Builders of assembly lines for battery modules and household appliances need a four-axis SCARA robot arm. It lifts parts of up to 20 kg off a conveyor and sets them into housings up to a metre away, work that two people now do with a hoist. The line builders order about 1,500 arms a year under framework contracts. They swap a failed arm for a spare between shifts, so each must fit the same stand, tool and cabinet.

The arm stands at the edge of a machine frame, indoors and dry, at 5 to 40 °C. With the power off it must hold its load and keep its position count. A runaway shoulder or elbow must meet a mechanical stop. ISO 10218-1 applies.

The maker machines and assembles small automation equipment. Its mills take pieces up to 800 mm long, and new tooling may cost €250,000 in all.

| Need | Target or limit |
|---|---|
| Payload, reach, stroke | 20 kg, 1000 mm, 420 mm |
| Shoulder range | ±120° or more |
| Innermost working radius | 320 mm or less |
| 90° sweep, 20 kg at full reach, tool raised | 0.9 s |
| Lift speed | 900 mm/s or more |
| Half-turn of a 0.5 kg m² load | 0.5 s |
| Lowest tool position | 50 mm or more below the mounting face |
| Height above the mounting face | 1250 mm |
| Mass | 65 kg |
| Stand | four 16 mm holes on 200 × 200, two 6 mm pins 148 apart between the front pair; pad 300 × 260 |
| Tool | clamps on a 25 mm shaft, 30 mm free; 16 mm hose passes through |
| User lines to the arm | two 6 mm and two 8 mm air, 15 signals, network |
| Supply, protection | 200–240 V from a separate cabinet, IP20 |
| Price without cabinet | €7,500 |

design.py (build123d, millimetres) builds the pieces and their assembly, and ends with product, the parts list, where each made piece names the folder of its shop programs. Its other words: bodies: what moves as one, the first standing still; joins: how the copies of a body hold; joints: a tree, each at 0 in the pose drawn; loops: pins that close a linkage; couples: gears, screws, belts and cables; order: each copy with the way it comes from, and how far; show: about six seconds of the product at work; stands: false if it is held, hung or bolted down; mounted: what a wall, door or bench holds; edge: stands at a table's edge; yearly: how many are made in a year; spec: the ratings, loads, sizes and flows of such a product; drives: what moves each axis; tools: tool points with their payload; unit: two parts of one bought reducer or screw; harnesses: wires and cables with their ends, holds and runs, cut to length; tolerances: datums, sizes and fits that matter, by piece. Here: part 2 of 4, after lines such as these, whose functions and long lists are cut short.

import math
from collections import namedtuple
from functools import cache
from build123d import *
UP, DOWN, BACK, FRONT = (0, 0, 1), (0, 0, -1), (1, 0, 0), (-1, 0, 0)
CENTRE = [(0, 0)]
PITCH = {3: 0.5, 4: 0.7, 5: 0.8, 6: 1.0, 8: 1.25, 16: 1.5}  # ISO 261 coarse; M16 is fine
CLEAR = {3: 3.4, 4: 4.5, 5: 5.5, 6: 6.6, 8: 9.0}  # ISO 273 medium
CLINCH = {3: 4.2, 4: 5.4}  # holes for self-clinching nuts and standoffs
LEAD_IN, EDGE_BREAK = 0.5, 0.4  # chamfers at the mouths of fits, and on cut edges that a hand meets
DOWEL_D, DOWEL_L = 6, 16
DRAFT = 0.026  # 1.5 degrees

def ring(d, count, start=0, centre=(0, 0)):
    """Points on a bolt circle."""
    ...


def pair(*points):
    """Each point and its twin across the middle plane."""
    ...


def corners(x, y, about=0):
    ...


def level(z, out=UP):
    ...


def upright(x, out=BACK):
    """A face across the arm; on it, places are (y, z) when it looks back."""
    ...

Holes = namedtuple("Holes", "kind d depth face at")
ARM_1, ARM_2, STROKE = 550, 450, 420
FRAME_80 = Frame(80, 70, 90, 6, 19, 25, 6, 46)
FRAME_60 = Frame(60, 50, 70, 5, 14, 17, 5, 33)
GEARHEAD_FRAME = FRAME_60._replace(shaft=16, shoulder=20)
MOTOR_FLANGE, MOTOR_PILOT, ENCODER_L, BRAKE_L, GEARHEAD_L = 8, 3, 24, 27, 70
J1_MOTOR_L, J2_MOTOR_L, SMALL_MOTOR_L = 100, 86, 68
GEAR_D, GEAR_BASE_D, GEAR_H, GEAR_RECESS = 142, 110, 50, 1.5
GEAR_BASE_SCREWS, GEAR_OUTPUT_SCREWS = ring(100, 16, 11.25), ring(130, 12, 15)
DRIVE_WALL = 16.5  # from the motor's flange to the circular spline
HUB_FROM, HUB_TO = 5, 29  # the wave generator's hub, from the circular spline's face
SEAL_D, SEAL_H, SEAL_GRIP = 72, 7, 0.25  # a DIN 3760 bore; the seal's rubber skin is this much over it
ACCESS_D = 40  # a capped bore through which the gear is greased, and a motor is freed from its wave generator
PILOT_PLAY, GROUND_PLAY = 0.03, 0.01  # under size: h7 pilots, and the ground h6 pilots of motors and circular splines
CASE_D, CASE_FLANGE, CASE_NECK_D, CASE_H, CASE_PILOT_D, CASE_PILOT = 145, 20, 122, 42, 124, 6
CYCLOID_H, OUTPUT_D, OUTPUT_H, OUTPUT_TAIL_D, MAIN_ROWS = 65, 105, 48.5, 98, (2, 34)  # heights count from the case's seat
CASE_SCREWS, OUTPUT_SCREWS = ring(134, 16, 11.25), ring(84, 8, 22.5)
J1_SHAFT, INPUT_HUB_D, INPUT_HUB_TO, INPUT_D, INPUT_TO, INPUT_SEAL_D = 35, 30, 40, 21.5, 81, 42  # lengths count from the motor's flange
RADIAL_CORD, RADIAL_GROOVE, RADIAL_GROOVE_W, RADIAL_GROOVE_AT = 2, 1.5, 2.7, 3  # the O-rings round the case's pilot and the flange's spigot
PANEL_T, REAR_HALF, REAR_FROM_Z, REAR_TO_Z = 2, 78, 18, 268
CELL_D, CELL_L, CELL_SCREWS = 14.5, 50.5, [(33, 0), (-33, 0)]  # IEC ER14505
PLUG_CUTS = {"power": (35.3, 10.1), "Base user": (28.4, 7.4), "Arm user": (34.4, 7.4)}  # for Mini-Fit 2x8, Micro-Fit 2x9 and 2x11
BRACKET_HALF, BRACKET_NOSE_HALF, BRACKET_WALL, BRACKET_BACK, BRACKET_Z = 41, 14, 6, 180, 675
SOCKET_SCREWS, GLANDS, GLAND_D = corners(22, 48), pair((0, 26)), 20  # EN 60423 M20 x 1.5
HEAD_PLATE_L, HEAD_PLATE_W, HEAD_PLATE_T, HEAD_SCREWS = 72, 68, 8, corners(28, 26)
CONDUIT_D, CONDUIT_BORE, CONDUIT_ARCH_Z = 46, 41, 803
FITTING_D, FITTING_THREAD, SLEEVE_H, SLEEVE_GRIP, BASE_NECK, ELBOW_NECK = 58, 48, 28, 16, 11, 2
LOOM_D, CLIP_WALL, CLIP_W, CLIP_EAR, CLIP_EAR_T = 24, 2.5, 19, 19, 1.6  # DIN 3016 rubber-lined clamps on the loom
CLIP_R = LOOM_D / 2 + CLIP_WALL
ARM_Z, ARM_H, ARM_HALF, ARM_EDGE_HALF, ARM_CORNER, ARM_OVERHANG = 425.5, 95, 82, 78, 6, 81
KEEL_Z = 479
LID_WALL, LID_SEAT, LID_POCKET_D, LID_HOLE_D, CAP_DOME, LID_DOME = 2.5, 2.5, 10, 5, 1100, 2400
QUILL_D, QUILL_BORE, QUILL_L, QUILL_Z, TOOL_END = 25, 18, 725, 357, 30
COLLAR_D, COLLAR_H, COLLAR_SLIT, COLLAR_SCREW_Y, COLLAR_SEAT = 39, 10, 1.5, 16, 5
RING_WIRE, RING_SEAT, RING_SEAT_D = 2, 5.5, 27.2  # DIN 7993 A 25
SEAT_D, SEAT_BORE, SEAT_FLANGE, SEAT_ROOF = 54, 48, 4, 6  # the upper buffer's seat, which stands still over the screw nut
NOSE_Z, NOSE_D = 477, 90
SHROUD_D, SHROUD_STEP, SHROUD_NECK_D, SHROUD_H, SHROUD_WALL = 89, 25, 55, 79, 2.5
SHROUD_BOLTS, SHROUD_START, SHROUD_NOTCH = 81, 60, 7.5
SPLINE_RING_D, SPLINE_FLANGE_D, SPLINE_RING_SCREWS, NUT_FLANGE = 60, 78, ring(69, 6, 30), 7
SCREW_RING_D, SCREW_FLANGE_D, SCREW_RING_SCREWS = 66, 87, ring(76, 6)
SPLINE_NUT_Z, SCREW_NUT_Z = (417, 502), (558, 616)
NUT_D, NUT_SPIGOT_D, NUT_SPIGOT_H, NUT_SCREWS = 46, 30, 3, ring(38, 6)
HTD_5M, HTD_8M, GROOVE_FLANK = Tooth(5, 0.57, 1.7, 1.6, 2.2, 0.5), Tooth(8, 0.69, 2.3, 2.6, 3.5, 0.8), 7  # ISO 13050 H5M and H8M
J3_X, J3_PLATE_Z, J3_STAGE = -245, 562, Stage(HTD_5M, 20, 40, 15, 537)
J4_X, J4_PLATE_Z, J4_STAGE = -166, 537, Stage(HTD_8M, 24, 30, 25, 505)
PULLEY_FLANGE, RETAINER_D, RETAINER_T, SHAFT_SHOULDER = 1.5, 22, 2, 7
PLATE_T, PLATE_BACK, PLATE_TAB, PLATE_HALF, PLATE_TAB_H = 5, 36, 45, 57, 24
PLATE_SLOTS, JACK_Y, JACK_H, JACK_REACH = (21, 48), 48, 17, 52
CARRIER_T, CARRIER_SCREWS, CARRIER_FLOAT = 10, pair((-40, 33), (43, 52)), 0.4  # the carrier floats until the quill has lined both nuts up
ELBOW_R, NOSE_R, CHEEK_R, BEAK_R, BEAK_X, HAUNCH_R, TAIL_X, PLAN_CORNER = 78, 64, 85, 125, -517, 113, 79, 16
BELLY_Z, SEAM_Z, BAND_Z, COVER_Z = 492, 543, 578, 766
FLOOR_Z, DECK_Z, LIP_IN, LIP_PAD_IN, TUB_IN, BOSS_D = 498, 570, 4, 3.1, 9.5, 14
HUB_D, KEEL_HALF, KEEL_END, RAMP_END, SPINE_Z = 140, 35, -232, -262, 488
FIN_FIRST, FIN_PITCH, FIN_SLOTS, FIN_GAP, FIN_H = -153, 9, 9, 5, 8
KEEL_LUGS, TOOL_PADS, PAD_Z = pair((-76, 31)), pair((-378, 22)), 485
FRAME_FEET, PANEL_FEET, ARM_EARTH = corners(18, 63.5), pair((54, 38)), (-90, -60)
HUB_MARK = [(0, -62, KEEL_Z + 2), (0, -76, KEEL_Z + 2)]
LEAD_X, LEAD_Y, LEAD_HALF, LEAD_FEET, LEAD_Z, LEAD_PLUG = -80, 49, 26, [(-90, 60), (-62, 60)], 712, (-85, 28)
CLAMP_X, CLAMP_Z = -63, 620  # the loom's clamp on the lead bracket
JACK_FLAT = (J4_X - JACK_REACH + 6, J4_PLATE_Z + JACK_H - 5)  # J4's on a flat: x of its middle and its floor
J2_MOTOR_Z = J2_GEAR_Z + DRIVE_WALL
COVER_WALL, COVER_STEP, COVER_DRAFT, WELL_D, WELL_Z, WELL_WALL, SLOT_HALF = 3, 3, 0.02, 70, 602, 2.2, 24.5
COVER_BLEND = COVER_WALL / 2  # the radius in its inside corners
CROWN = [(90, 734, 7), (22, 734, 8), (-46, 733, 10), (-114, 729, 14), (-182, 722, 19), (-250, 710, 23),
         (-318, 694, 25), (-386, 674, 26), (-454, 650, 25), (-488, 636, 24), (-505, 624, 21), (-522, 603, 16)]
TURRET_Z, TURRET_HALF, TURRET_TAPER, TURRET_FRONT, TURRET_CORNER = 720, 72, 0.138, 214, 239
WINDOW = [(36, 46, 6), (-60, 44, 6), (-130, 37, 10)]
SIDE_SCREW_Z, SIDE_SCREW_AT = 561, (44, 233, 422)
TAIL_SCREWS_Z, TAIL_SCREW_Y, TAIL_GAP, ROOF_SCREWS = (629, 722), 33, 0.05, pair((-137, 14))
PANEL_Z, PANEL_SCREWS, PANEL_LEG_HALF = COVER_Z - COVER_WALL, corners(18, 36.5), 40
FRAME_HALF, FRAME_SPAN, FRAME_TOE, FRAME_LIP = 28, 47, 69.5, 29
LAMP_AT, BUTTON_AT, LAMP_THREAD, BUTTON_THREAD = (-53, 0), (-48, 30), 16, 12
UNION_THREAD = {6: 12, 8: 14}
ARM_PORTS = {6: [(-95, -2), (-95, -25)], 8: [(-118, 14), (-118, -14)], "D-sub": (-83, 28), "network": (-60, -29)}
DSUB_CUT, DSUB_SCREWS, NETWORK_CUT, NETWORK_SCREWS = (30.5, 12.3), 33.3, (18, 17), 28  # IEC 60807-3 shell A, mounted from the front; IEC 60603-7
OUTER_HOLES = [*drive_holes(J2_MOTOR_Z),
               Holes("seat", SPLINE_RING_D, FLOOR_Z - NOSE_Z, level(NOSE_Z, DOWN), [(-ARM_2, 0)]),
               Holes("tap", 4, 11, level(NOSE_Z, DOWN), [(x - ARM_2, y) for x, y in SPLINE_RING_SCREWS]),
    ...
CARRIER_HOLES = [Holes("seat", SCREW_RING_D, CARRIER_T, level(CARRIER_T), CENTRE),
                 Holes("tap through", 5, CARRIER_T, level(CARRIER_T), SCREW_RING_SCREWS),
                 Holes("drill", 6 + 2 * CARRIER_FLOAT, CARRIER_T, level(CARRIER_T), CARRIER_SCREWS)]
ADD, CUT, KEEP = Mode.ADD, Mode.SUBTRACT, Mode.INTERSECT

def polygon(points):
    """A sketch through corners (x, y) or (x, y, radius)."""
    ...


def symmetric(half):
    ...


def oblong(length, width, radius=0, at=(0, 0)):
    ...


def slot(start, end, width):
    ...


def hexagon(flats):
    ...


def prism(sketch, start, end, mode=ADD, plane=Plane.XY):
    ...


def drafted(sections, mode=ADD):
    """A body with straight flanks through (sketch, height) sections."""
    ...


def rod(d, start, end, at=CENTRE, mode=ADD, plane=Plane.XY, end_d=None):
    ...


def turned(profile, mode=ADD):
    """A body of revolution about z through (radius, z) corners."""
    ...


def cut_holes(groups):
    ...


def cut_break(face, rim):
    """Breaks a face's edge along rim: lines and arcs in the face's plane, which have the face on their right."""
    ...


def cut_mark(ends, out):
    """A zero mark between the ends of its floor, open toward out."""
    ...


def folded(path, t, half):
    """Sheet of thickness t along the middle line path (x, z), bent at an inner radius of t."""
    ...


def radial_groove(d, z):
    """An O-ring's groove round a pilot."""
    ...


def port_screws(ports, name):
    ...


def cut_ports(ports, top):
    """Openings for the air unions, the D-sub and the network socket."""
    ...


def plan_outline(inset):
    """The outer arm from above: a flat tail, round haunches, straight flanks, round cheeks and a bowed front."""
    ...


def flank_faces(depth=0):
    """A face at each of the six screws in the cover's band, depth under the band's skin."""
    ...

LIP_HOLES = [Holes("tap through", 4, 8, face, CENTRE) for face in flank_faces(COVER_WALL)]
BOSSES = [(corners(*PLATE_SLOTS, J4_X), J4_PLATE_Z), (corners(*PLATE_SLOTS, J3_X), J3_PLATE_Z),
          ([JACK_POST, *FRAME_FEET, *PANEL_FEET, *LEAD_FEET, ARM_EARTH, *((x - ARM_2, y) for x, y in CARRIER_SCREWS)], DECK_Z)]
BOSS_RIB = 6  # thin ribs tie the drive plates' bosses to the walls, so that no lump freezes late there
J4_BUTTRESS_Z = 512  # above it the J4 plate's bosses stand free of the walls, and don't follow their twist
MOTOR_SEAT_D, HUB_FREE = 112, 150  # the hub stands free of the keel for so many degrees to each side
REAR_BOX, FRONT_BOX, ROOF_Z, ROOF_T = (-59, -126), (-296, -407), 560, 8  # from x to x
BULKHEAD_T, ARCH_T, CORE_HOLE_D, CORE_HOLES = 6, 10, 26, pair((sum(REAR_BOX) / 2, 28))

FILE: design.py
ARCH_HALF, ARCH_SILL_Z, ARCH_HIP_Z, ARCH_TOP_Z, ARCH_TOP_HALVES = 43, 502, 533, 555, (24, 34)


def across_tub(box, inset):
    back, front = box
    return oblong(back - front - 2 * inset, 2 * ELBOW_R, at=((back + front) / 2, 0))


def belt_arch(top_half, sill=ARCH_SILL_Z):
    side = [(ARCH_HALF, sill, 3), (ARCH_HALF, ARCH_HIP_Z, 10), (top_half, ARCH_TOP_Z, 4)]
    return polygon([*side, *((-y, z, r) for y, z, r in side[::-1])])


def torsion_boxes():
    """Roofs and bulkheads"""
    top = ROOF_Z + ROOF_T
    with BuildPart() as boxes:
        for box, wall in ((REAR_BOX, BULKHEAD_T), (FRONT_BOX, ARCH_T)):
            drafted([(across_tub(box, DRAFT * (z - top)), z) for z in (KEEL_Z, top)])
            back, front = box[0] - wall, box[1] + wall
            prism(polygon([(back, KEEL_Z), (back, ROOF_Z, 4), (front, ROOF_Z, 4), (front, KEEL_Z)]), -ELBOW_R, ELBOW_R, CUT, Plane.XZ)
        rod(CORE_HOLE_D, ROOF_Z, top, CORE_HOLES, CUT)
        for x, top_half in zip(FRONT_BOX, ARCH_TOP_HALVES):
            prism(belt_arch(top_half), x - ARCH_T - 1, x + ARCH_T + 1, CUT, Plane.YZ)
    return boxes.part


@cache
def outer_arm_casting(stock=0):
    """The casting before its holes, with stock on the faces that are machined."""
    def rib(start, end, width, z, more=0):
        drafted([(slot(start, end, width + 2 * DRAFT * (z - at)), at) for at in (FLOOR_Z - 1, z + more)], CUT)

    top = DECK_Z + stock
    with BuildPart() as room:
        drafted([(plan_outline(TUB_IN + DRAFT * (DECK_Z - FLOOR_Z)), FLOOR_Z), (plan_outline(TUB_IN - DRAFT * 4), DECK_Z + 4)])
        fillet(room.edges().group_by(Axis.Z)[0], 3)
        drafted([(oblong(38, 54, 8, (-119, 0)), KEEL_Z + 7), (oblong(40, 56, 9, (-119, 0)), FLOOR_Z + 1)])
        add(torsion_boxes(), mode=CUT)
        for places, z in BOSSES:
            for x, y in places:
                wall = (2 * x, 2 * y) if (x, y) in PANEL_FEET else (2 * x + ARM_2, 2 * y) if x < -ARM_2 else (x, 2 * y)
                rib((x, y), wall, BOSS_D if z == DECK_Z else BOSS_RIB, z, {DECK_Z: 5, J3_PLATE_Z: -2, J4_PLATE_Z: J4_BUTTRESS_Z - z}[z])
    with BuildPart() as keel:
        drafted([(oblong(-RAMP_END, 2 * KEEL_HALF, at=(RAMP_END / 2, 0)), KEEL_Z), (oblong(-RAMP_END, 2 * KEEL_HALF + 1, at=(RAMP_END / 2, 0)), BELLY_Z + 1)])
        prism(polygon([(KEEL_END, KEEL_Z), (RAMP_END, SPINE_Z + 1), (RAMP_END + 1, BELLY_Z + 1), (RAMP_END - 1, BELLY_Z + 1), (RAMP_END - 1, KEEL_Z)]), -50, 50, CUT, Plane.XZ)
        for k in range(FIN_SLOTS):
            x, half = FIN_FIRST - k * FIN_PITCH, FIN_GAP / 2
            prism(polygon([(x - half - 0.3, KEEL_Z), (x + half + 0.3, KEEL_Z), (x + half - 0.3, KEEL_Z + FIN_H, 1.5), (x - half + 0.3, KEEL_Z + FIN_H, 1.5)]), -50, 50, CUT, Plane.XZ)
    with BuildPart() as casting:
        drafted([(plan_outline(2), BELLY_Z), (plan_outline(0), SEAM_Z)])
        drafted([(plan_outline(LIP_IN), SEAM_Z), (plan_outline(LIP_IN + COVER_DRAFT * (top - SEAM_Z)), top)])
        add(keel.part)
        drafted([(slot((KEEL_END - 10, 0), (-ARM_2, 0), 60), SPINE_Z), (slot((KEEL_END - 10, 0), (-ARM_2, 0), 66), BELLY_Z + 1)])
        rod(24, KEEL_Z, BELLY_Z, KEEL_LUGS, end_d=26)
        rod(24, PAD_Z, BELLY_Z, TOOL_PADS, end_d=26)
        rod(HUB_D - 0.2 * stock, KEEL_Z - stock, BELLY_Z, end_d=HUB_D + 0.2 * (BELLY_Z - KEEL_Z))
        rod(NOSE_D - 0.2 * stock, NOSE_Z - stock, BELLY_Z, [(-ARM_2, 0)], end_d=NOSE_D + 0.2 * (BELLY_Z - NOSE_Z))
        add(room.part, mode=CUT)
        for face in flank_faces(LIP_PAD_IN):  # the cover clears the lip, and bears on a pad at each screw
            prism(polygon([(9, SEAM_Z - SIDE_SCREW_Z - 1), (7, 7), (-7, 7), (-9, SEAM_Z - SIDE_SCREW_Z - 1)]), -2, 0, plane=face)
        for places, z in BOSSES[:2]:
            rod(BOSS_D - 0.5 + 2 * DRAFT * (z - FLOOR_Z), FLOOR_Z, z + stock, places, end_d=BOSS_D - 0.5 - 2 * DRAFT * stock)
    return casting.part


def hub_rim():
    """The hub's milled face, and its edge from one of the keel's lugs round to the other."""
    return level(KEEL_Z, DOWN), [Edge.make_three_point_arc(*(ring(HUB_D, 1, turn)[0] for turn in (HUB_FREE, 0, -HUB_FREE)))]


def make_outer_arm():
    with BuildPart() as arm:
        add(outer_arm_casting())
        nose, *_, deck = arm.faces().sort_by(Axis.Z)
        chamfer(nose.edges() + deck.outer_wire().edges(), EDGE_BREAK)
        cut_break(*hub_rim())
        rod(MOTOR_SEAT_D, J2_MOTOR_Z, FLOOR_Z + 1, mode=CUT)
        prism(slot((JACK_FLAT[0], JACK_Y - 6), (JACK_FLAT[0], JACK_Y + 6), 12), JACK_FLAT[1], DECK_Z, CUT)
        cut_mark(HUB_MARK, DOWN)
        cut_holes(OUTER_HOLES + LIP_HOLES)
    return arm.part


# ================================================================ cover
def wall_inset(z):
    return COVER_STEP + COVER_DRAFT * (z - BAND_Z - COVER_STEP)


def crown(wall):
    """All that lies under the cover's crowned slope."""
    wires, half = [], 80
    for x, top, fall in CROWN:
        top, edge = top - 1.08 * wall, fall * (half / 60) ** 2 + 0.35 * wall
        arch = Edge.make_bezier((x, -half, top - edge), (x, 0, top + edge), (x, half, top - edge))
        box = Wire.make_polygon([(x, half, top - edge), (x, half, SEAM_Z - 20), (x, -half, SEAM_Z - 20), (x, -half, top - edge)], close=False)
        wires.append(Wire([arch, *box.edges()]))
    return Solid.make_loft(wires)


def turret(wall):
    """The raised part over the motors: flanks that close in, bevelled corners and a raked front."""
    def section(z):
        rise = z - TURRET_Z
        half, front, corner = TURRET_HALF - 0.05 * rise - wall, TURRET_FRONT - 0.72 * rise - 1.2 * wall, TURRET_CORNER - 0.5 * rise - 1.6 * wall
        shoulder = (corner - 1.2 * half) / (1 - 1.2 * TURRET_TAPER)
        return symmetric([(85, half + 85 * TURRET_TAPER), (-shoulder, half - shoulder * TURRET_TAPER), (-front, (corner - front) / 1.2)]), z

    with BuildPart() as block:
        drafted([section(TURRET_Z - 40), section(COVER_Z + 4)])
        fillet([e for e in block.edges() if e.bounding_box().size.Z > 40 and e.center().X < 0], 9 - wall)
    return block.part


@cache
def cover_body(wall):
    """The cover's outside, or with wall the room inside it."""
    low, sink, block = SEAM_Z - bool(wall), 0.4 * wall, turret(wall)
    with BuildPart() as roof:
        drafted([(plan_outline(wall + wall_inset(z) - 0.3), z) for z in (BAND_Z, COVER_Z)])
        add(crown(wall), mode=KEEP)
        fillet(roof.faces().sort_by(Axis.Z)[-1].edges(), 7 - wall)
        add(block)
        prism(plan_outline(-2), low - 1, BAND_Z + 2 * COVER_STEP)
    with BuildPart() as body:
        drafted([(plan_outline(wall + COVER_DRAFT * (low - SEAM_Z)), low), (plan_outline(wall + COVER_DRAFT * (BAND_Z - sink - SEAM_Z)), BAND_Z - sink),
                 *((plan_outline(wall + wall_inset(z)), z) for z in (BAND_Z + COVER_STEP - sink, COVER_Z - wall))])
        add(roof.part, mode=KEEP)
        fillet(body.faces().sort_by(Axis.Z)[-1].edges(), COVER_BLEND if wall else 3)
        if not wall:
            fillet([e for e in body.edges().filter_by_position(Axis.Z, TURRET_Z - 15, TURRET_Z + 5) if block.is_inside(e @ 0.5, 0.01)], COVER_BLEND)
    return body.part


TAIL_FACE = Plane((TAIL_X - wall_inset(0), 0, 0), x_dir=(0, 1, 0), z_dir=(1, 0, COVER_DRAFT))
TAIL_SCREWS = [(y, z) for z in TAIL_SCREWS_Z for y in (TAIL_SCREW_Y, -TAIL_SCREW_Y)]
COVER_HOLES = [*(Holes("drill", 5, COVER_WALL + 0.1, face, CENTRE) for face in flank_faces()),
               Holes("drill", 5, COVER_WALL + 0.1, TAIL_FACE, TAIL_SCREWS), Holes("drill", 5, COVER_WALL, level(COVER_Z), ROOF_SCREWS)]


def well(wall=0):
    """The tapered well round the quill. Its floor keeps fingers from the belts"""
    with BuildPart() as cone:
        rod(WELL_D - 2 + 2 * wall, WELL_Z + WELL_WALL - wall, WELL_Z + 70, [(-ARM_2, 0)], end_d=WELL_D + 1.5 + 2 * wall)
        fillet(cone.edges().sort_by(Axis.Z)[0], 2 + wall)
        rod(SEAT_D + 6, WELL_Z, WELL_Z + 5, [(-ARM_2, 0)], end_d=SEAT_D + 6.5)
    return cone.part


def cover_opening():
    """The window for the user panel, and the slot down the tail that lets the cover pass the conduit."""
    with BuildPart() as opening:
        drafted([(oblong(70, 2 * SLOT_HALF + 7, at=(60, 0)), SEAM_Z - 1), (oblong(60, 2 * SLOT_HALF, at=(60, 0)), COVER_Z + 1)])
        drafted([(symmetric([(x + math.copysign(grow, x), y + grow, r) for x, y, r in WINDOW]), z) for grow, z in ((0.3, PANEL_Z - 1), (0, COVER_Z + 1))])
    return opening.part


@cache
def cover_room():
    with BuildPart() as room:
        add(cover_body(COVER_WALL))
        add(well(WELL_WALL), mode=CUT)
        fillet(room.edges(Select.NEW), COVER_BLEND)
    return room.part


def make_cover():
    with BuildPart() as cover:
        add(cover_body(0))
        add(cover_room(), mode=CUT)
        add(well(), mode=CUT)
        add(cover_opening(), mode=CUT)
        cut_holes(COVER_HOLES)
    return cover.part


def make_shroud():
    """Built with its rim on z = 0; it hangs upside down under the nose."""
    def notches(d, start):
        for near, far in zip(ring(SHROUD_BOLTS, 3, -SHROUD_START), ring(SHROUD_BOLTS + 30, 3, -SHROUD_START)):
            drafted([(slot(near, far, d), start), (slot(near, far, d + 1), SHROUD_STEP + 1)], CUT)

    r, neck, w = SHROUD_D / 2, SHROUD_NECK_D / 2, SHROUD_WALL
    with BuildPart() as room:
        turned([(0, 0), (r - w, 0), (r - w - 1.5, SHROUD_STEP - w, 2.5), (neck - w + 0.5, SHROUD_STEP - w, 3), (neck - w - 0.5, SHROUD_H), (0, SHROUD_H)])
        notches(SHROUD_NOTCH + 4, -1)
    with BuildPart() as shroud:
        turned([(0, 0), (r, 0), (r - 0.05, 2), (r - 1.5, SHROUD_STEP, 5), (neck + 0.5, SHROUD_STEP, 1.5), (neck - 0.5, SHROUD_H, 1), (0, SHROUD_H)])
        notches(SHROUD_NOTCH, LID_SEAT)
        add(room.part, mode=CUT)
        rod(CLEAR[3], 0, LID_SEAT, ring(SHROUD_BOLTS, 3, -SHROUD_START), CUT)
    return shroud.part


def make_stop_collar():
    across = Plane((COLLAR_SEAT, COLLAR_SCREW_Y, COLLAR_H / 2), x_dir=(0, 1, 0), z_dir=BACK)
    with BuildPart() as collar:
        rod(COLLAR_D, 0, COLLAR_H)
        rod(QUILL_D, 0, COLLAR_H, mode=CUT)
        rod(RING_SEAT_D, RING_SEAT, COLLAR_H, mode=CUT)
        chamfer(collar.edges().group_by(Axis.Z)[-1], LEAD_IN)
        prism(oblong(COLLAR_SLIT, COLLAR_D / 2, at=(0, COLLAR_D / 2)), 0, COLLAR_H, CUT)
        prism(slot((0, 0), (6, 0), 6), 0, COLLAR_D / 2, CUT, across)
        rod(CLEAR[3], -COLLAR_SEAT, 0, mode=CUT, plane=across)
        rod(3, -COLLAR_D / 2, 0, mode=CUT, plane=across)
    return collar.part


SEAT_Z = DECK_Z + CARRIER_T + NUT_FLANGE
SEAT_H = SCREW_NUT_Z[1] + 1 + SEAT_ROOF - SEAT_Z
SEAT_HOLES = [Holes("drill", CLEAR[5], SEAT_FLANGE, level(0, DOWN), SCREW_RING_SCREWS)]


def make_buffer_seat():
    """A cup over the screw nut, on the flange of its bearing"""
    r, bore, way = SEAT_D / 2, SEAT_BORE / 2, QUILL_D / 2 + 1
    with BuildPart() as seat:
        turned([(bore + LEAD_IN, 0), (SCREW_FLANGE_D / 2, 0), (SCREW_FLANGE_D / 2, SEAT_FLANGE), (r, SEAT_FLANGE), (r, SEAT_H - LEAD_IN), (r - LEAD_IN, SEAT_H),
                (way, SEAT_H), (way, SEAT_H - SEAT_ROOF), (bore, SEAT_H - SEAT_ROOF), (bore, LEAD_IN)])
        cut_holes(SEAT_HOLES)
    return seat.part


def make_conduit():
    """Both ends stand on joint axes, so the arch keeps its shape. It is drawn with a solid wall"""
    base, elbow = BRACKET_Z + HEAD_PLATE_T + BASE_NECK + SLEEVE_H - SLEEVE_GRIP, PANEL_Z + ELBOW_NECK + SLEEVE_H - SLEEVE_GRIP
    with BuildPart() as conduit:
        with BuildSketch(level(CONDUIT_ARCH_Z)):
            Circle(CONDUIT_D / 2)
            Circle(CONDUIT_BORE / 2, mode=CUT)
        revolve(axis=Axis((-ARM_1 / 2, 0, CONDUIT_ARCH_Z), (0, -1, 0)), revolution_arc=180)
        for x, z in ((0, base), (-ARM_1, elbow)):
            rod(CONDUIT_D, z, CONDUIT_ARCH_Z, [(x, 0)])
            rod(CONDUIT_D, z + 5, z + 8, [(x, 0)], CUT)
            rod(CONDUIT_D - 1.2, z + 5, z + 8, [(x, 0)])  # the groove that the fitting snaps into
            rod(CONDUIT_BORE, z, CONDUIT_ARCH_Z, [(x, 0)], CUT)
    return conduit.part


# ================================================================ inside the outer arm
def tail_leg_x(z):
    return TAIL_X - wall_inset(z) - COVER_WALL - PANEL_T / 2 - TAIL_GAP


SHEET_FOOT_Z, SHEET_TOP_Z = DECK_Z + PANEL_T / 2, PANEL_Z - PANEL_T / 2
PANEL_PATH = [(47, SHEET_FOOT_Z), *((tail_leg_x(z), z) for z in (SHEET_FOOT_Z, SHEET_TOP_Z)), (-144, SHEET_TOP_Z)]
PANEL_HOLES = [Holes("drill", 3.2, PANEL_T, level(PANEL_Z), port_screws(ARM_PORTS, "network")),
               Holes("drill", CLINCH[4], PANEL_T, level(PANEL_Z), ROOF_SCREWS),
               Holes("drill", CLINCH[4], PANEL_T + 0.2, TAIL_FACE.offset(-COVER_WALL), TAIL_SCREWS)]
LEG_PATH = [(FRAME_TOE, SHEET_FOOT_Z), (FRAME_SPAN, SHEET_FOOT_Z), (FRAME_SPAN, SHEET_TOP_Z - PANEL_T), (FRAME_LIP, SHEET_TOP_Z - PANEL_T)]
LEG_HOLES = [Holes("drill", CLINCH[4], PANEL_T, level(PANEL_Z - PANEL_T), [(y, x) for x, y in PANEL_SCREWS if y > 0])]


def make_user_panel():
    """The panel under the cover's window. Its back leg closes the slot in the cover's tail."""
    toe, leg = 45, PANEL_LEG_HALF
    with BuildPart() as blank:
        prism(symmetric([(80, leg), (62, leg), (60, toe), (47, toe, 3)]), DECK_Z, TURRET_Z)
        prism(symmetric([(80, leg), (62, leg), (62, 30, 3), (46, 30, 3), (46, 50, 4), (-60, 48), (-144, 40, 6)]), TURRET_Z, PANEL_Z)
    with BuildPart() as panel:
        folded(PANEL_PATH, PANEL_T, 60)
        add(blank.part, mode=KEEP)
        rod(CLEAR[5], DECK_Z, DECK_Z + PANEL_T, PANEL_FEET, CUT)
        for d, at in ((FITTING_THREAD + 0.5, CENTRE), (LAMP_THREAD + 0.4, [LAMP_AT]), (BUTTON_THREAD + 0.4, [BUTTON_AT]), (CLEAR[4], PANEL_SCREWS)):
            rod(d, PANEL_Z - PANEL_T, PANEL_Z, at, CUT)
        cut_ports(ARM_PORTS, PANEL_Z)
        cut_holes(PANEL_HOLES)
    return panel.part


def make_panel_leg():
    with BuildPart() as leg:
        folded(LEG_PATH, PANEL_T, FRAME_HALF)
        rod(CLEAR[5], DECK_Z, DECK_Z + PANEL_T, [(y, x) for x, y in FRAME_FEET if y > 0], CUT)
        cut_holes(LEG_HOLES)
    return leg.part


LEAD_PATH = [(67, SHEET_FOOT_Z), (LEAD_Y, SHEET_FOOT_Z), (LEAD_Y, LEAD_Z - PANEL_T / 2), (LEAD_PLUG[1] - 9, LEAD_Z - PANEL_T / 2)]


def make_lead_bracket():
    """The loom's clamp is screwed to it from outside, and the user panel's plug clips into its shelf."""
    with BuildPart() as bracket:
        folded(LEAD_PATH, PANEL_T, LEAD_HALF)
        rod(CLEAR[5], DECK_Z, DECK_Z + PANEL_T, [(y, LEAD_X - x) for x, y in LEAD_FEET], CUT)
        rod(CLEAR[4], -PANEL_T, PANEL_T, [(LEAD_X - CLAMP_X, CLAMP_Z - CLIP_EAR)], CUT, upright(LEAD_Y))
        prism(oblong(*PLUG_CUTS["Arm user"][::-1], 0.3, (LEAD_PLUG[1], LEAD_X - LEAD_PLUG[0])), LEAD_Z - PANEL_T, LEAD_Z, CUT)
    return bracket.part


PLATE_PATH = [(PLATE_BACK, PLATE_T / 2), (PLATE_T / 2 - PLATE_TAB, PLATE_T / 2), (PLATE_T / 2 - PLATE_TAB, PLATE_TAB_H)]
SMALL_BOLTS = ring(FRAME_60.bolts, 4, 45)
PLATE_SEAT = Holes("seat", FRAME_60.pilot, PLATE_T, level(PLATE_T), CENTRE)
JACK_HOLE = Holes("tap through", 4, PLATE_T, upright(-PLATE_TAB, FRONT), [(-JACK_Y, JACK_H)])
J3_PLATE_HOLES = [JACK_HOLE, Holes("tap through", FRAME_60.screw, PLATE_T, level(PLATE_T), SMALL_BOLTS)]
J4_PLATE_HOLES = [JACK_HOLE, Holes("drill", CLEAR[FRAME_60.screw], PLATE_T, level(PLATE_T), SMALL_BOLTS)]


def drive_plate(holes):
    """A drive's plate. It slides on its slots, pushed by a jack screw in its tab, to tension the belt."""
    with BuildPart() as plate:
        folded(PLATE_PATH, PLATE_T, PLATE_HALF)
        for x, y in corners(*PLATE_SLOTS):
            prism(slot((x - 1.5, y), (x + 3, y), CLEAR[6]), 0, PLATE_T, CUT)
        cut_holes([PLATE_SEAT, *holes])
    return plate.part


def make_j3_motor_plate():
    return drive_plate(J3_PLATE_HOLES)


def make_j4_gearhead_plate():
    return drive_plate(J4_PLATE_HOLES)


def carrier_outline():
    return symmetric([(52, 58, 4), (-19, 57, 50), (-52, 32, 14)])

def make_nut_carrier():
    with BuildPart() as carrier:
        prism(carrier_outline(), 0, CARRIER_T)
        cut_holes(CARRIER_HOLES)
    return carrier.part


PULLEY_WEB, PULLEY_RECESS_D, KEYWAY_RISE = 10, 48, {5: 2.3, 6: 2.8}  # DIN 6885
SCREW_PULLEY_L, SPLINE_PULLEY_L = SCREW_NUT_Z[0] - J3_STAGE.z + 1, J4_STAGE.z + J4_STAGE.width + 1 - SPLINE_NUT_Z[1]
NUT_PULLEY_HOLES = [Holes("drill", CLEAR[4], PULLEY_WEB, level(0, DOWN), NUT_SCREWS)]


def pulley_d(tooth, teeth):
    return teeth * tooth.pitch / math.pi - 2 * tooth.cord


@cache
def toothed_section(tooth, teeth):
    """Round-bottomed grooves whose flanks open out into rounded tips."""
    r = pulley_d(tooth, teeth) / 2
    flank = Vector(1, 0).rotate(Axis.Z, GROOVE_FLANK)
    root = Vector(r - tooth.depth + tooth.radius, 0) + Vector(-flank.Y, flank.X) * tooth.radius
    mouth = root + flank * tooth.depth
    with BuildSketch() as groove:
        with BuildLine():
            ThreePointArc(root, (r - tooth.depth, 0), (root.X, -root.Y))
            Polyline(root, mouth, (mouth.X, -mouth.Y), (root.X, -root.Y))
        make_face()
    with BuildSketch() as section:
        Circle(r)
        with PolarLocations(0, teeth):
            add(groove.sketch, mode=CUT)
        fillet([v for edge in section.edges().filter_by(GeomType.LINE) for v in edge.vertices() if Vector(v).length > r - 0.01], tooth.tip)
    return section.sketch


def nut_pulley(stage, length):
    with BuildPart() as pulley:
        prism(toothed_section(stage.tooth, stage.nut), 0, length)
        rod(NUT_SPIGOT_D, 0, length, mode=CUT)
        rod(NUT_SPIGOT_D + 2 * LEAD_IN, 0, LEAD_IN, mode=CUT, end_d=NUT_SPIGOT_D)
        rod(PULLEY_RECESS_D, PULLEY_WEB, length, mode=CUT)
        cut_holes(NUT_PULLEY_HOLES)
    return pulley.part


def make_screw_pulley():
    return nut_pulley(J3_STAGE, SCREW_PULLEY_L)


def make_spline_pulley():
    return nut_pulley(J4_STAGE, SPLINE_PULLEY_L)


def washer(bore, d, t):
    with BuildPart() as disc:
        rod(d, 0, t)
        rod(bore, 0, t, mode=CUT)
    return disc.part


SHAFT_WASHER_T = 3


def make_pulley_retainer():
    return washer(CLEAR[5], RETAINER_D, RETAINER_T)


def make_hub_retainer():
    return washer(CLEAR[6], 30, SHAFT_WASHER_T)


# ================================================================ bought drive units
def frame_block(frame, start, end):
    with BuildSketch() as square:
        Rectangle(frame.square, frame.square)
        chamfer(square.vertices(), 5)
    prism(square.sketch, start, end)


def plug_socket(face, size, depth=14):
    """A latching socket on a motor; face is its mouth."""
    prism(oblong(size[0] + 4, size[1] + 5, 1), -depth, 0, plane=face)
    prism(oblong(size[0] + 0.4, size[1] + 0.4), -9.5, 0, CUT, face)


def motor_sockets(frame, length, side):
    """The mouths of a motor's power socket and encoder socket. Large motors plug in from the end, small ones from the side."""
    r = frame.square / 2
    if frame == FRAME_80:
        return (Plane((r + 7, 16, -length + 12), x_dir=(0, 1, 0), z_dir=DOWN), Plane((r + 5.5, -16, -length - ENCODER_L + 6), x_dir=(0, 1, 0), z_dir=DOWN))
    return (Plane((4, side * (r + 7), -44), x_dir=UP, z_dir=BACK), Plane((4, side * (r + 5.5), -length - BRAKE_L - 9), x_dir=UP, z_dir=BACK))


def bearing_seats(frame, length):
    """A motor's two ball bearings: where each starts along the axis."""
    return [-12, -length + 2]


def servo_stator(frame, length, side=1):
    bolts = ring(frame.bolts, 4, 45)
    with BuildPart() as motor:
        frame_block(frame, -length, 0)
        rod(frame.pilot - GROUND_PLAY, 0, MOTOR_PILOT)
        for x, y in bolts:
            prism(slot((x, y), (2 * x, 2 * y), 2 * frame.screw + 0.5), -length, -MOTOR_FLANGE, CUT)
        rod(CLEAR[frame.screw], -MOTOR_FLANGE, 0, bolts, CUT)
        rod(frame.shoulder + 1, -length, MOTOR_PILOT, mode=CUT)
        rod(frame.rotor + 1, -length + 14, -14, mode=CUT)
        for z in bearing_seats(frame, length):
            rod(2 * frame.shoulder, z, z + 10, mode=CUT)
        plug_socket(motor_sockets(frame, length, side)[0], (9.6, 9.6) if frame == FRAME_80 else (13.8, 9.6))
    return motor.part


def servo_tail(frame, start, end, bore):
    frame_block(frame, start, end)
    for x, y in ring(frame.bolts, 4, 45):
        prism(slot((x, y), (2 * x, 2 * y), 2 * frame.screw + 0.5), start, end, CUT)
    rod(bore, start + 3, end, mode=CUT)


def servo_encoder(frame, length, side=1):
    end = -length - BRAKE_L * (frame == FRAME_60)
    with BuildPart() as encoder:
        servo_tail(frame, end - ENCODER_L, end, frame.rotor + 10)
        rod(frame.rotor + 10, end - 12.6, end - 11)  # its board, over the code disc
        plug_socket(motor_sockets(frame, length, side)[1], (12.9, 6.9))
    return encoder.part


def servo_brake():
    with BuildPart() as brake:
        servo_tail(FRAME_60, -SMALL_MOTOR_L - BRAKE_L, -SMALL_MOTOR_L, 12)
        rod(12, -SMALL_MOTOR_L - BRAKE_L, -SMALL_MOTOR_L, mode=CUT)
        rod(46, -SMALL_MOTOR_L - 8.1, -SMALL_MOTOR_L - 3.9, mode=CUT)
    return brake.part


KEY_L = 18


def keyed_end(frame, shoulder, end):
    """A shaft's end with its lead-in, DIN 6885 keyway and centre thread."""
    d = frame.shaft - GROUND_PLAY
    rod(d, shoulder, end - 1)
    rod(d, end - 1, end, end_d=d - 2)
    prism(oblong(2 * frame.key, frame.key, at=(key_floor(frame) + frame.key, 0)), end - KEY_L - 0.5, end, CUT)
    rod(frame.screw, end - 16, end, mode=CUT)


def keyed_bore(frame, mouth, end):
    """An H7 bore with its lead-in, and a DIN 6885 P9 keyway that grips the key."""
    rod(frame.shaft, mouth, end, mode=CUT)
    rod(frame.shaft + 2 * LEAD_IN, mouth, mouth + LEAD_IN, mode=CUT, end_d=frame.shaft)
    prism(oblong(2 * KEYWAY_RISE[frame.key], frame.key, at=(frame.shaft / 2, 0)), mouth, end, CUT)


def key_floor(frame):
    return frame.shaft / 2 - frame.key / 2 - 0.5


def servo_rotor(frame, length, shoulder, end):
    tail = -length - BRAKE_L * (frame == FRAME_60)
    with BuildPart() as rotor:
        rod(frame.shoulder - PILOT_PLAY, -length + 1, shoulder)
        if shoulder == BIG_SHOULDER:  # a cone that opens the seal's lip
            turned([(frame.shoulder / 2, shoulder - 3), (frame.shoulder / 2, shoulder), (frame.shoulder / 2 - 1, shoulder)], CUT)
        rod(frame.rotor, -length + 14.1, -14.1)
        rod(10, tail - 9, -length + 1)
        rod(frame.rotor, tail - 10, tail - 9)  # code disc
        if frame == FRAME_60:
            rod(44, -length - 8, -length - 4)  # brake disc
        keyed_end(frame, shoulder, end)
    return rotor.part


def parallel_key(frame):
    with BuildPart() as key:
        prism(oblong(frame.key, frame.key, at=(key_floor(frame) + frame.key / 2, 0)), -KEY_L - 0.5, -0.5)
        chamfer(key.edges().filter_by(Axis.Z, reverse=True), LEAD_IN)
    return key.part


BIG_SHOULDER, BIG_SHAFT, SMALL_SHAFT, GEARHEAD_SHAFT = DRIVE_WALL + HUB_FROM, 45, 30, 32


def gearhead_case():
    with BuildPart() as case:
        frame_block(FRAME_60, -GEARHEAD_L, 0)
        rod(FRAME_60.pilot - PILOT_PLAY, 0, MOTOR_PILOT)
        rod(GEARHEAD_FRAME.shoulder, -GEARHEAD_L, MOTOR_PILOT, mode=CUT)
        rod(46, -24, -10, mode=CUT)
        rod(26, -GEARHEAD_L, -24, mode=CUT)
        rod(FRAME_60.pilot, -GEARHEAD_L, MOTOR_PILOT + 0.5 - GEARHEAD_L, mode=CUT)
        for z in (-12, -GEARHEAD_L):
            rod(FRAME_60.screw, z, z + 12, SMALL_BOLTS, CUT)
    return case.part


def gearhead_output():
    with BuildPart() as carrier:
        rod(45.9, -23.9, -10.1)
        rod(GEARHEAD_FRAME.shoulder - PILOT_PLAY, -11, SHAFT_SHOULDER)
        rod(6.1, -24, -14, mode=CUT)
        keyed_end(GEARHEAD_FRAME, SHAFT_SHOULDER, GEARHEAD_SHAFT)
    return carrier.part


def gearhead_input():
    mouth, floor = SHAFT_SHOULDER - GEARHEAD_L, SMALL_SHAFT + 1 - GEARHEAD_L
    with BuildPart() as sun:
        rod(25, mouth, -24)
        rod(6, -24, -15)
        keyed_bore(FRAME_60, mouth, floor)
    return sun.part


def drive_pulley(stage, frame, face_z, shaft):
    """A stock flanged pulley. It is built like its drive, from the flange at face_z downward."""
    start, end = face_z - stage.z - stage.width - 1, face_z - stage.z + 1
    d = pulley_d(stage.tooth, stage.drive)
    with BuildPart() as pulley:
        prism(toothed_section(stage.tooth, stage.drive), start, end)
        for z in (start - PULLEY_FLANGE, end):
            rod(round(d + stage.tooth.pitch), z, z + PULLEY_FLANGE)
        rod(round(0.75 * d), SHAFT_SHOULDER, start)
        keyed_bore(frame, SHAFT_SHOULDER, shaft + 1)
        rod(RETAINER_D + 1, shaft + 1, end + PULLEY_FLANGE, mode=CUT)
    return pulley.part


SPLINE_H, RACE_Z, HAT_T, TOOTH_R, ROLLER = 20, 33, 4, 41, 4.5
BASE_O_RING, HAT_O_RING, OUTPUT_O_RING, O_CORD, O_GROOVE = 86, 116, 66, 1.5, 1.15


def o_groove(bore, z):
    r = (bore + O_CORD) / 2
    turned([(r - 1.05, z - O_GROOVE), (r + 1.05, z - O_GROOVE), (r + 1.05, z + O_GROOVE), (r - 1.05, z + O_GROOVE)], CUT)


@cache
def circular_spline():
    with BuildPart() as spline:
        rod(GEAR_BASE_D - GROUND_PLAY, 0, SPLINE_H)
        rod(2 * TOOTH_R, 0, SPLINE_H, mode=CUT)
        o_groove(BASE_O_RING, 0)
        rod(5, 0, 12, GEAR_BASE_SCREWS, CUT)
    return spline.part


@cache
def bearing_inner_ring():
    """The crossed-roller bearing's inner ring with its row of rollers."""
    r = GEAR_BASE_D / 2 - 0.05
    with BuildPart() as inner:
        turned([(TOOTH_R + 2, SPLINE_H), (r, SPLINE_H), (r, RACE_Z - ROLLER), (r + ROLLER, RACE_Z), (r, RACE_Z + ROLLER), (r, 44), (TOOTH_R + 2, 44)])
    return inner.part


@cache
def bearing_outer_ring():
    r, rim, top = GEAR_BASE_D / 2, (GEAR_D - PILOT_PLAY) / 2, GEAR_H - HAT_T
    with BuildPart() as outer:
        turned([(rim, SPLINE_H + 1), (r, SPLINE_H + 1), (r, RACE_Z - ROLLER), (r + ROLLER, RACE_Z), (r, RACE_Z + ROLLER), (r, top), (rim, top)])
        rod(6, top - 15, top, GEAR_OUTPUT_SCREWS, CUT)
    return outer.part


@cache
def flexspline():
    r, rim, hat = TOOTH_R - 0.05, (GEAR_D - PILOT_PLAY) / 2, GEAR_H - HAT_T
    with BuildPart() as cup:
        turned([(r - 0.9, 2), (r, 2), (r, hat), (rim, hat), (rim, GEAR_H), (56, GEAR_H), (56, hat + 0.9), (r - 0.9, hat + 0.9)])
        o_groove(HAT_O_RING, GEAR_H)
        rod(CLEAR[6], hat, GEAR_H, GEAR_OUTPUT_SCREWS, CUT)
    return cup.part


@cache
def wave_generator():
    """Cam and hub; the Oldham coupling between them is drawn solid"""
    r = TOOTH_R - 1
    with BuildPart() as cam:
        turned([(0, HUB_FROM), (r - 1, HUB_FROM), (r, HUB_FROM + 1), (r, 17), (29, 17), (29, 13), (22, 13), (22, 21), (16, 21), (16, HUB_TO), (0, HUB_TO)])
        keyed_bore(FRAME_80, HUB_FROM, HUB_TO)
    return cam.part


def cycloid_case():
    """The pin ring, with the outer races of both main bearings. Its flange bears on z = 0."""
    r, pilot, rim, neck = OUTPUT_D / 2 + 0.05, (CASE_PILOT_D - GROUND_PLAY) / 2, CASE_D / 2, CASE_NECK_D / 2
    with BuildPart() as case:
        turned([(r, CASE_H), (neck, CASE_H), (neck, CASE_FLANGE), (rim, CASE_FLANGE), (rim, 0), (pilot, 0), (pilot, LEAD_IN - CASE_PILOT),
                (pilot - LEAD_IN, -CASE_PILOT), (r, -CASE_PILOT), *(p for z in MAIN_ROWS for p in ball_row(r, z))])
        radial_groove(CASE_PILOT_D, -RADIAL_GROOVE_AT)
        rod(CLEAR[6], 0, CASE_FLANGE, CASE_SCREWS, CUT)
    return case.part


def cycloid_output():
    """The carrier with both rows of balls. Its cranks, spur gears, cycloid discs and rim seal are left out"""
    r, tail, low = (OUTPUT_D - PILOT_PLAY) / 2, OUTPUT_TAIL_D / 2, OUTPUT_H - CYCLOID_H
    with BuildPart() as carrier:
        turned([(0, low), (tail, low), (tail, -CASE_PILOT), (r, -CASE_PILOT), *(p for z in MAIN_ROWS for p in ball_row(r, z)), (r, OUTPUT_H), (0, OUTPUT_H)])
        rod(INPUT_D + 1, low, OUTPUT_H, mode=CUT)
        rod(INPUT_HUB_D + 2, low, 1.5, mode=CUT)
        rod(OUTPUT_O_RING - 6, OUTPUT_H - 8, OUTPUT_H, mode=CUT)
        o_groove(OUTPUT_O_RING, OUTPUT_H)
        rod(8, OUTPUT_H - 19, OUTPUT_H, OUTPUT_SCREWS, CUT)
    return carrier.part


def input_gear():
    """It comes with the reducer, bored for the motor, and its hub is ground for the seal. Its teeth are left out"""
    hub = INPUT_HUB_D / 2
    with BuildPart() as gear:
        turned([(0, SHAFT_SHOULDER), (hub, SHAFT_SHOULDER), (hub, INPUT_HUB_TO - 3), (hub - 1, INPUT_HUB_TO), (INPUT_D / 2, INPUT_HUB_TO), (INPUT_D / 2, INPUT_TO), (0, INPUT_TO)])
        keyed_bore(FRAME_80, SHAFT_SHOULDER, J1_SHAFT + 1)
        rod(CLEAR[6], J1_SHAFT, INPUT_TO, mode=CUT)
    return gear.part


def shaft_seal(shaft, bore):
    r, lip = (bore + SEAL_GRIP) / 2, shaft / 2
    with BuildPart() as seal:
        turned([(lip + 0.5, 0), (r, 0), (r, SEAL_H), (r - 2, SEAL_H), (r - 2, 2), (lip + 2, 2), (lip + 2, 6), (lip + 0.5, 6), (lip - 0.3, 5)])
    return seal.part


def bore_cap():
    """A steel cup whose 0.6 rubber skin is squeezed by a fifth; cup and skin are drawn as one"""
    with BuildPart() as cap:
        rod(ACCESS_D + SEAL_GRIP, -SEAL_H, 0)
        chamfer(cap.edges().sort_by(Axis.Z)[0], LEAD_IN)
        rod(ACCESS_D - 4, -SEAL_H, -2, mode=CUT)
    return cap.part


def wire_ring():
    with BuildPart() as clip:
        Torus(QUILL_D / 2, RING_WIRE / 2)
        prism(oblong(3, 6, at=(0, -QUILL_D / 2)), -RING_WIRE, RING_WIRE, CUT)
    return clip.part


def o_ring(bore, cord=O_CORD):
    with BuildPart() as seal:
        Torus((bore + cord) / 2, cord / 2)
    return seal.part


BALL_TRACKS, TRACK_D = ring(QUILL_D + 2, 4, 20), 4
# Along the quill: each collar, from the face that meets its buffer, and each wire ring.
COLLAR_FACES = [Pos(0, 0, TOOL_END + COLLAR_H) * Rot(0, 180, 0), Pos(0, 0, QUILL_L - COLLAR_H)]
RING_GROOVES = [Pos((face * Pos(0, 0, RING_SEAT + RING_WIRE / 2)).position) for face in COLLAR_FACES]


def ball_screw_spline():
    """The four straight tracks are drawn; the screw's helical track and all balls are left out"""
    with BuildPart() as quill:
        rod(QUILL_D, 0, QUILL_L)
        chamfer(quill.edges().filter_by(GeomType.CIRCLE), LEAD_IN)
        rod(QUILL_BORE, 0, QUILL_L, mode=CUT)
        with Locations(*RING_GROOVES):
            Torus(QUILL_D / 2 + 0.1, RING_WIRE / 2 + 0.1, mode=CUT)
        rod(TRACK_D, 0, QUILL_L, BALL_TRACKS, CUT)
        prism(oblong(2, 14, at=(-QUILL_D / 2, 0)), 10, 20, CUT)  # the flat that clocks the tool
    return quill.part


def ball_row(r, z):
    return [(r, z - 3), (r + 3, z), (r, z + 3)]


def quill_nut(length, rows, splined):
    """A nut with its pulley face on z = 0 and its body above; rows: its two rows of bearing balls."""
    r, bore, spigot = NUT_D / 2 - 0.05, QUILL_D / 2 + 0.03, (NUT_SPIGOT_D - PILOT_PLAY) / 2
    with BuildPart() as nut:
        turned([(bore, -NUT_SPIGOT_H), (spigot, -NUT_SPIGOT_H), (spigot, 0), (r, 0), *(p for z in rows for p in ball_row(r, z)), (r, length), (bore, length)])
        if splined:
            rod(TRACK_D - 0.06, 12, length - 12, [(x, -y) for x, y in BALL_TRACKS])
        rod(4, 0, 8, NUT_SCREWS, CUT)
    return nut.part


def nut_bearing(d, flange_d, bolts, screw, span, rows, scallops=()):
    """The flanged outer ring that a nut turns in. Its flange bears on z = 0."""
    r, seat = NUT_D / 2, (d - PILOT_PLAY) / 2
    with BuildPart() as outer:
        turned([(seat, span[0]), (r, span[0]), *(p for z in rows for p in ball_row(r, z)), (r, span[1]), (seat, span[1])])
        turned([(seat, 0), (flange_d / 2, 0), (flange_d / 2, NUT_FLANGE), (seat, NUT_FLANGE)])
        rod(CLEAR[screw], 0, NUT_FLANGE, bolts, CUT)
        if scallops:
            rod(14, 0, NUT_FLANGE, scallops, CUT)
    return outer.part


NUT_ROWS, NUT_RING = (-13, 2), (-20, NUT_FLANGE)  # the rows of balls and the ends of the outer ring, from its flange


def spline_nut():
    return quill_nut(SPLINE_NUT_Z[1] - SPLINE_NUT_Z[0], [z + SPLINE_NUT_Z[1] - NOSE_Z for z in NUT_ROWS], True)


def screw_nut():
    return quill_nut(SCREW_NUT_Z[1] - SCREW_NUT_Z[0], [z + DECK_Z + CARRIER_T - SCREW_NUT_Z[0] for z in NUT_ROWS], False)


def spline_nut_bearing():
    return nut_bearing(SPLINE_RING_D, SPLINE_FLANGE_D, SPLINE_RING_SCREWS, 4, NUT_RING, NUT_ROWS, ring(SHROUD_BOLTS, 3, -SHROUD_START))


def screw_nut_bearing():
    return nut_bearing(SCREW_RING_D, SCREW_FLANGE_D, SCREW_RING_SCREWS, 5, NUT_RING, NUT_ROWS)


def timing_belt(span, stage):
    """From the nut's pulley on the origin to the drive pulley at span. The teeth in mesh are left out"""
    tooth = stage.tooth
    big, small = pulley_d(tooth, stage.nut) / 2, pulley_d(tooth, stage.drive) / 2
    slant = math.asin((big - small) / span)
    out, along = Vector(math.sin(slant), math.cos(slant)), Vector(math.cos(slant), -math.sin(slant))
    with BuildPart() as belt:
        with BuildSketch():
            for back, mode in ((tooth.back, ADD), (0, CUT)):
                a, b = out * (big + back), Vector(span, 0) + out * (small + back)
                with BuildLine():
                    Line(b, a)
                    ThreePointArc(a, (-big - back, 0), (a.X, -a.Y))
                    Line((a.X, -a.Y), (b.X, -b.Y))
                    ThreePointArc((b.X, -b.Y), (span + small + back, 0), b)
                make_face(mode=mode)
            free = [out * (big + tooth.radius - tooth.depth) + along * s for s in range(3 * tooth.pitch, span - 3 * tooth.pitch + 3, tooth.pitch)]
            with Locations(*pair(*((p.X, p.Y) for p in free))):
                Circle(tooth.radius - 0.1)
        extrude(amount=stage.width)
    return belt.part


# ================================================================ bought fittings
NUT_H = 5


def swivel(neck, wall):
    """The fixed half of a conduit fitting, with its thread through a wall."""
    r, thread, spigot = FITTING_D / 2, FITTING_THREAD / 2, 23.95
    flange = [(r, 0), (r, neck - 0.2)] if neck < 6 else [(r, 0), (r, 6, 1), (25, 6), (25, neck - 0.2)]
    with BuildPart() as fitting:
        turned([(CONDUIT_BORE / 2, -wall - NUT_H, 2), (thread, -wall - NUT_H), (thread, 0), *flange, (spigot, neck - 0.2), (spigot, neck + 4),
                (spigot + 2, neck + 6), (spigot, neck + 8), (spigot, neck + 9.8), (CONDUIT_BORE / 2, neck + 9.8)])
    return fitting.part


def swivel_sleeve():
    r, grip, seat = FITTING_D / 2, CONDUIT_D / 2 + 0.05, SLEEVE_H - SLEEVE_GRIP
    with BuildPart() as sleeve:
        turned([(24, 0), (r, 0, 1), (r, SLEEVE_H, 2.5), (grip, SLEEVE_H), (grip, seat + 8), (grip - 0.5, seat + 5), (grip, seat + 5), (grip, seat),
                (CONDUIT_BORE / 2, seat), (CONDUIT_BORE / 2, 10), (24, 10), (24, 8), (26, 6), (24, 4)])
    return sleeve.part


UNION_IN = 18


def air_union(tube):
    thread = UNION_THREAD[tube]
    with BuildPart() as union:
        prism(hexagon(thread + 2), 0, 4)
        rod(thread, -12, 0)
        rod(thread - 2, -UNION_IN, 9)
        rod(tube + 2, 9, 11)
        rod(thread - 0.5, 11, 13)
        rod(tube, -UNION_IN, 13, mode=CUT)
    return union.part


PANEL_PART_IN = 16


def signal_lamp():
    with BuildPart() as lamp:
        turned([(0, 0), (12, 0), (12, 19, 11.5), (0, 19)])
        rod(LAMP_THREAD, -PANEL_PART_IN, 0)
    return lamp.part


def push_button():
    with BuildPart() as button:
        rod(15, 0, 2)
        rod(9, 2, 4)
        rod(BUTTON_THREAD, -PANEL_PART_IN, 0)
    return button.part


DSUB_IN, NETWORK_IN, GLAND_IN, GLAND_OUT = 8, 28, 9, 27


def dsub_socket():
    with BuildPart() as socket:
        prism(oblong(39.2, 12.5, 1.5), 0, 1)
        prism(polygon([(12.6, 4, 2), (-12.6, 4, 2), (-11.2, -4, 2), (11.2, -4, 2)]), 1, 6)
        prism(oblong(27.5, 10.7, 3), -DSUB_IN, 0)
        rod(1.1, 2, 6, [(2.74 * (k - (count - 1) / 2), y) for count, y in ((8, 1.42), (7, -1.42)) for k in range(count)], CUT)
        rod(3.2, 0, 1, ring(DSUB_SCREWS, 2), CUT)
    return socket.part


UNC_4_40, LOCK_H, LOCK_STUD = (2.845, 0.635), 5, 7


def screw_lock():
    """The D-sub plug's jack screw goes into it."""
    with BuildPart() as post:
        prism(hexagon(4.75), 0, LOCK_H)
        rod(3, -LOCK_STUD, 0)
        rod(UNC_4_40[0], 0.8, LOCK_H, mode=CUT)
    return post.part


def network_socket():
    with BuildPart() as socket:
        prism(oblong(35, 20, 3), 0, 1.5)
        prism(oblong(NETWORK_CUT[0] - 0.6, NETWORK_CUT[1] - 0.6, 1), -NETWORK_IN, 0)
        for start, end in ((-12, 1.5), (-NETWORK_IN, -14.5)):
            prism(oblong(11.9, 7, at=(0, 1.5)), start, end, CUT)
            prism(oblong(6.2, 10), start, end, CUT)
        rod(3.2, 0, 1.5, ring(NETWORK_SCREWS, 2), CUT)
    return socket.part


def cable_gland(cable):
    """Body, cap nut and sealing insert are drawn as one, closed on the cable"""
    with BuildPart() as gland:
        rod(GLAND_D, -GLAND_IN, 13)
        prism(hexagon(24), 0, 4)
        prism(hexagon(24), 13, 22)
        turned([(0, 22), (11.5, 22), (11.5, GLAND_OUT, 3), (0, GLAND_OUT)])
        rod(cable, -GLAND_IN, GLAND_OUT, mode=CUT)
    return gland.part


CLIP_NUT_H = 3.2


def loom_clamp():
    """It lies on z = 0 with the loom along x, and its two ears toward y. It springs open to go round the loom; the upper ear carries the nut."""
    with BuildPart() as clamp:
        rod(2 * CLIP_R, -CLIP_W / 2, CLIP_W / 2, [(0, CLIP_R)], plane=Plane.YZ)
        prism(polygon([(7.5, 1), (7.5, CLIP_EAR + 6, 4), (-7.5, CLIP_EAR + 6, 4), (-7.5, 1)]), 0, CLIP_EAR_T)
        rod(LOOM_D, -CLIP_W / 2, CLIP_W / 2, [(0, CLIP_R)], CUT, Plane.YZ)
        rod(CLEAR[4], 0, CLIP_EAR_T, [(0, CLIP_EAR)], CUT)
        add(Pos(0, CLIP_EAR, CLIP_EAR_T) * hex_nut(4, 7, CLIP_NUT_H))
    return clamp.part


HOLDER_L, HOLDER_H = 57, 15


def cell_holder():
    with BuildPart() as holder:
        prism(oblong(74, 10, 4), 0, 2)
        prism(oblong(HOLDER_L, 17.5, 1), 0, HOLDER_H - 3)
        rod(CELL_D, -CELL_L / 2, CELL_L / 2, [(0, 2 + CELL_D / 2)], CUT, Plane.YZ)
        rod(3.2, 0, 2, CELL_SCREWS, CUT)
    return holder.part


def backup_cell():
    with BuildPart() as cell:
        rod(CELL_D, -CELL_L / 2, CELL_L / 2 - 1.5, [(0, 2 + CELL_D / 2)], plane=Plane.YZ)
        rod(5, 0, CELL_L / 2, [(0, 2 + CELL_D / 2)], plane=Plane.YZ)
    return cell.part


# ================================================================ standard parts
SCREW_HEADS = {"ISO4762": {3: (5.5, 3, 2.5), 4: (7, 4, 3), 5: (8.5, 5, 4), 6: (10, 6, 5), 8: (13, 8, 6)},
               "ISO7380": {3: (5.7, 1.65, 2), 4: (7.6, 2.2, 2.5), 5: (9.5, 2.75, 3)}}


@cache
def screw(name):
    standard, size = name.split(" M")
    d, length = map(int, size.split("x"))
    head, high, key = SCREW_HEADS[standard][d]
    r, tip = head / 2, min(0.12 * d, 0.6)
    crest = [(r, 0.9 * high), (0.9 * r, high)] if standard == "ISO4762" else [(r, 0.2 * high), (0.78 * r, 0.72 * high, high), (0.45 * r, high)]
    with BuildPart() as bolt:
        turned([(0, -length), (d / 2 - tip, -length), (d / 2, tip - length), (d / 2, 0), (r, 0), *crest, (0, high)])
        prism(hexagon(key), 0.45 * high, high, CUT)
    return bolt.part


def hex_nut(d, flats, high):
    with BuildPart() as nut:
        prism(hexagon(flats), 0, high)
        rod(d, 0, high, mode=CUT)
    return nut.part


def clinch_nut(d):
    across, high = {3: (6.3, 1.5), 4: (7.9, 2)}[d]
    with BuildPart() as nut:
        rod(across, 0, high)
        rod(CLINCH[d], -0.9, 0)
        rod(d, -0.9, high, mode=CUT)
    return nut.part


def clinch_stud(d, length):
    with BuildPart() as stud:
        rod(d, 0, length)
        chamfer(stud.edges().sort_by(Axis.Z)[-1], 0.12 * d)
    return stud.part


def dowel():
    with BuildPart() as pin:
        rod(DOWEL_D, 0, DOWEL_L)
        chamfer(pin.edges().filter_by(GeomType.CIRCLE), 0.6)
    return pin.part


def diamond_pin():
    """The second pin of a pair: its head is relieved, so that it only clocks the piece."""
    shank = DOWEL_L / 2 - 0.5
    with BuildPart() as pin:
        rod(DOWEL_D + 0.02, 0, shank)
        rod(DOWEL_D - 0.02, shank, DOWEL_L)
        ends = pin.edges().filter_by(GeomType.CIRCLE).sort_by(Axis.Z)
        chamfer([ends[0], ends[-1]], 0.6)
        for side in (1, -1):
            prism(polygon([(x, side * y) for x, y in ((4, 0.3), (4, 4), (-4, 4), (-4, 0.3), (0, 2.6))]), shank, DOWEL_L, CUT)
    return pin.part


# ================================================================ where each copy goes
Item = namedtuple("Item", "body places facts")
ITEMS = {}
HOME, OVER = Location(), Rot(180, 0, 0)
ARM, ELBOW, TIP = Pos(-ARM_1 / 2, 0, ARM_Z), Pos(-ARM_1, 0, 0), Pos(-ARM_1 - ARM_2, 0, 0)
WHITE, WHITE_PLASTIC, GREY = "#e4e6e2 paint", "#e4e6e2 plastic", "#86888a paint"
BLACK, STEEL = "black plastic", "steel"


def lift(z):
    return Pos(0, 0, z)


def on(face, points, z=0):
    origin = face.location if isinstance(face, Plane) else face
    return [origin * Pos(x, y, z) for x, y in points]


def made(name, body, places, material, finish, **facts):
    ITEMS[name] = Item(body, places, {"folder": name.lower().replace(" ", "_"), "material": material, "finish": finish, **facts})


def bought(name, body, places, what, **facts):
    plated = {"finish": "zinc steel"} if what.startswith("ISO7380") else {}
    ITEMS[name] = Item(body, places, {"bought": what, **plated, **facts})


def threads(d, at, start, end, male=False, pitch=None):
    return [{"male": male, "d": d, "pitch": pitch or PITCH[d], "from": [x, y, start], "to": [x, y, end]} for x, y in at]


def copies(*names):
    return [f"{name}-{k + 1}" for name in names for k in range(len(ITEMS[name].places))]


def placed(name, shape=None):
    shape = shape or screw(ITEMS[name].facts["bought"])
    return [place * shape for place in ITEMS[name].places]


def servo(axis, body, place, frame, length, shaft, rating, grams):
    """One AC servo motor: housing with stator, rotor, two bearings, encoder and, on the small frame, a brake.
    It is rated at 3000 rpm, and may run to 6000; the fastest move asks 5100."""
    unit = f"{axis} AC servo motor, {frame.square} frame, 220 V {rating} 3000 rpm, 23-bit multi-turn absolute encoder"
    if frame == FRAME_60:
        unit += ", 24 V spring-applied brake 1.5 N m"
        bought(f"{axis} brake", body, [place], unit, finish="blackened steel", material="steel", grams=350)
    else:
        unit += ", long shaft with a ground seat for the seal"
    bought(f"{axis} motor stator", body, [place], unit, finish="black paint", material="aluminium", grams=grams[0])
    bought(f"{axis} motor bearing", body, [place * lift(z) for z in bearing_seats(frame, length)], unit, finish=STEEL, material="steel", grams=grams[2])
    bought(f"{axis} encoder", body, [place], unit, finish=BLACK, material="PBT-GF30", grams=90)
    bought(f"{axis} motor rotor", f"{axis} rotor", [place], unit, finish=STEEL, material="steel", grams=grams[1], threads=threads(frame.screw, CENTRE, shaft, shaft - 16))
    bought(f"{axis} motor key", f"{axis} rotor", [place * lift(shaft)], f"parallel key DIN 6885 B {frame.key}x{frame.key}x{KEY_L}", finish=STEEL, material="steel C45")


GEAR_STEEL = {"finish": STEEL, "material": "alloy steel 42CrMo4"}
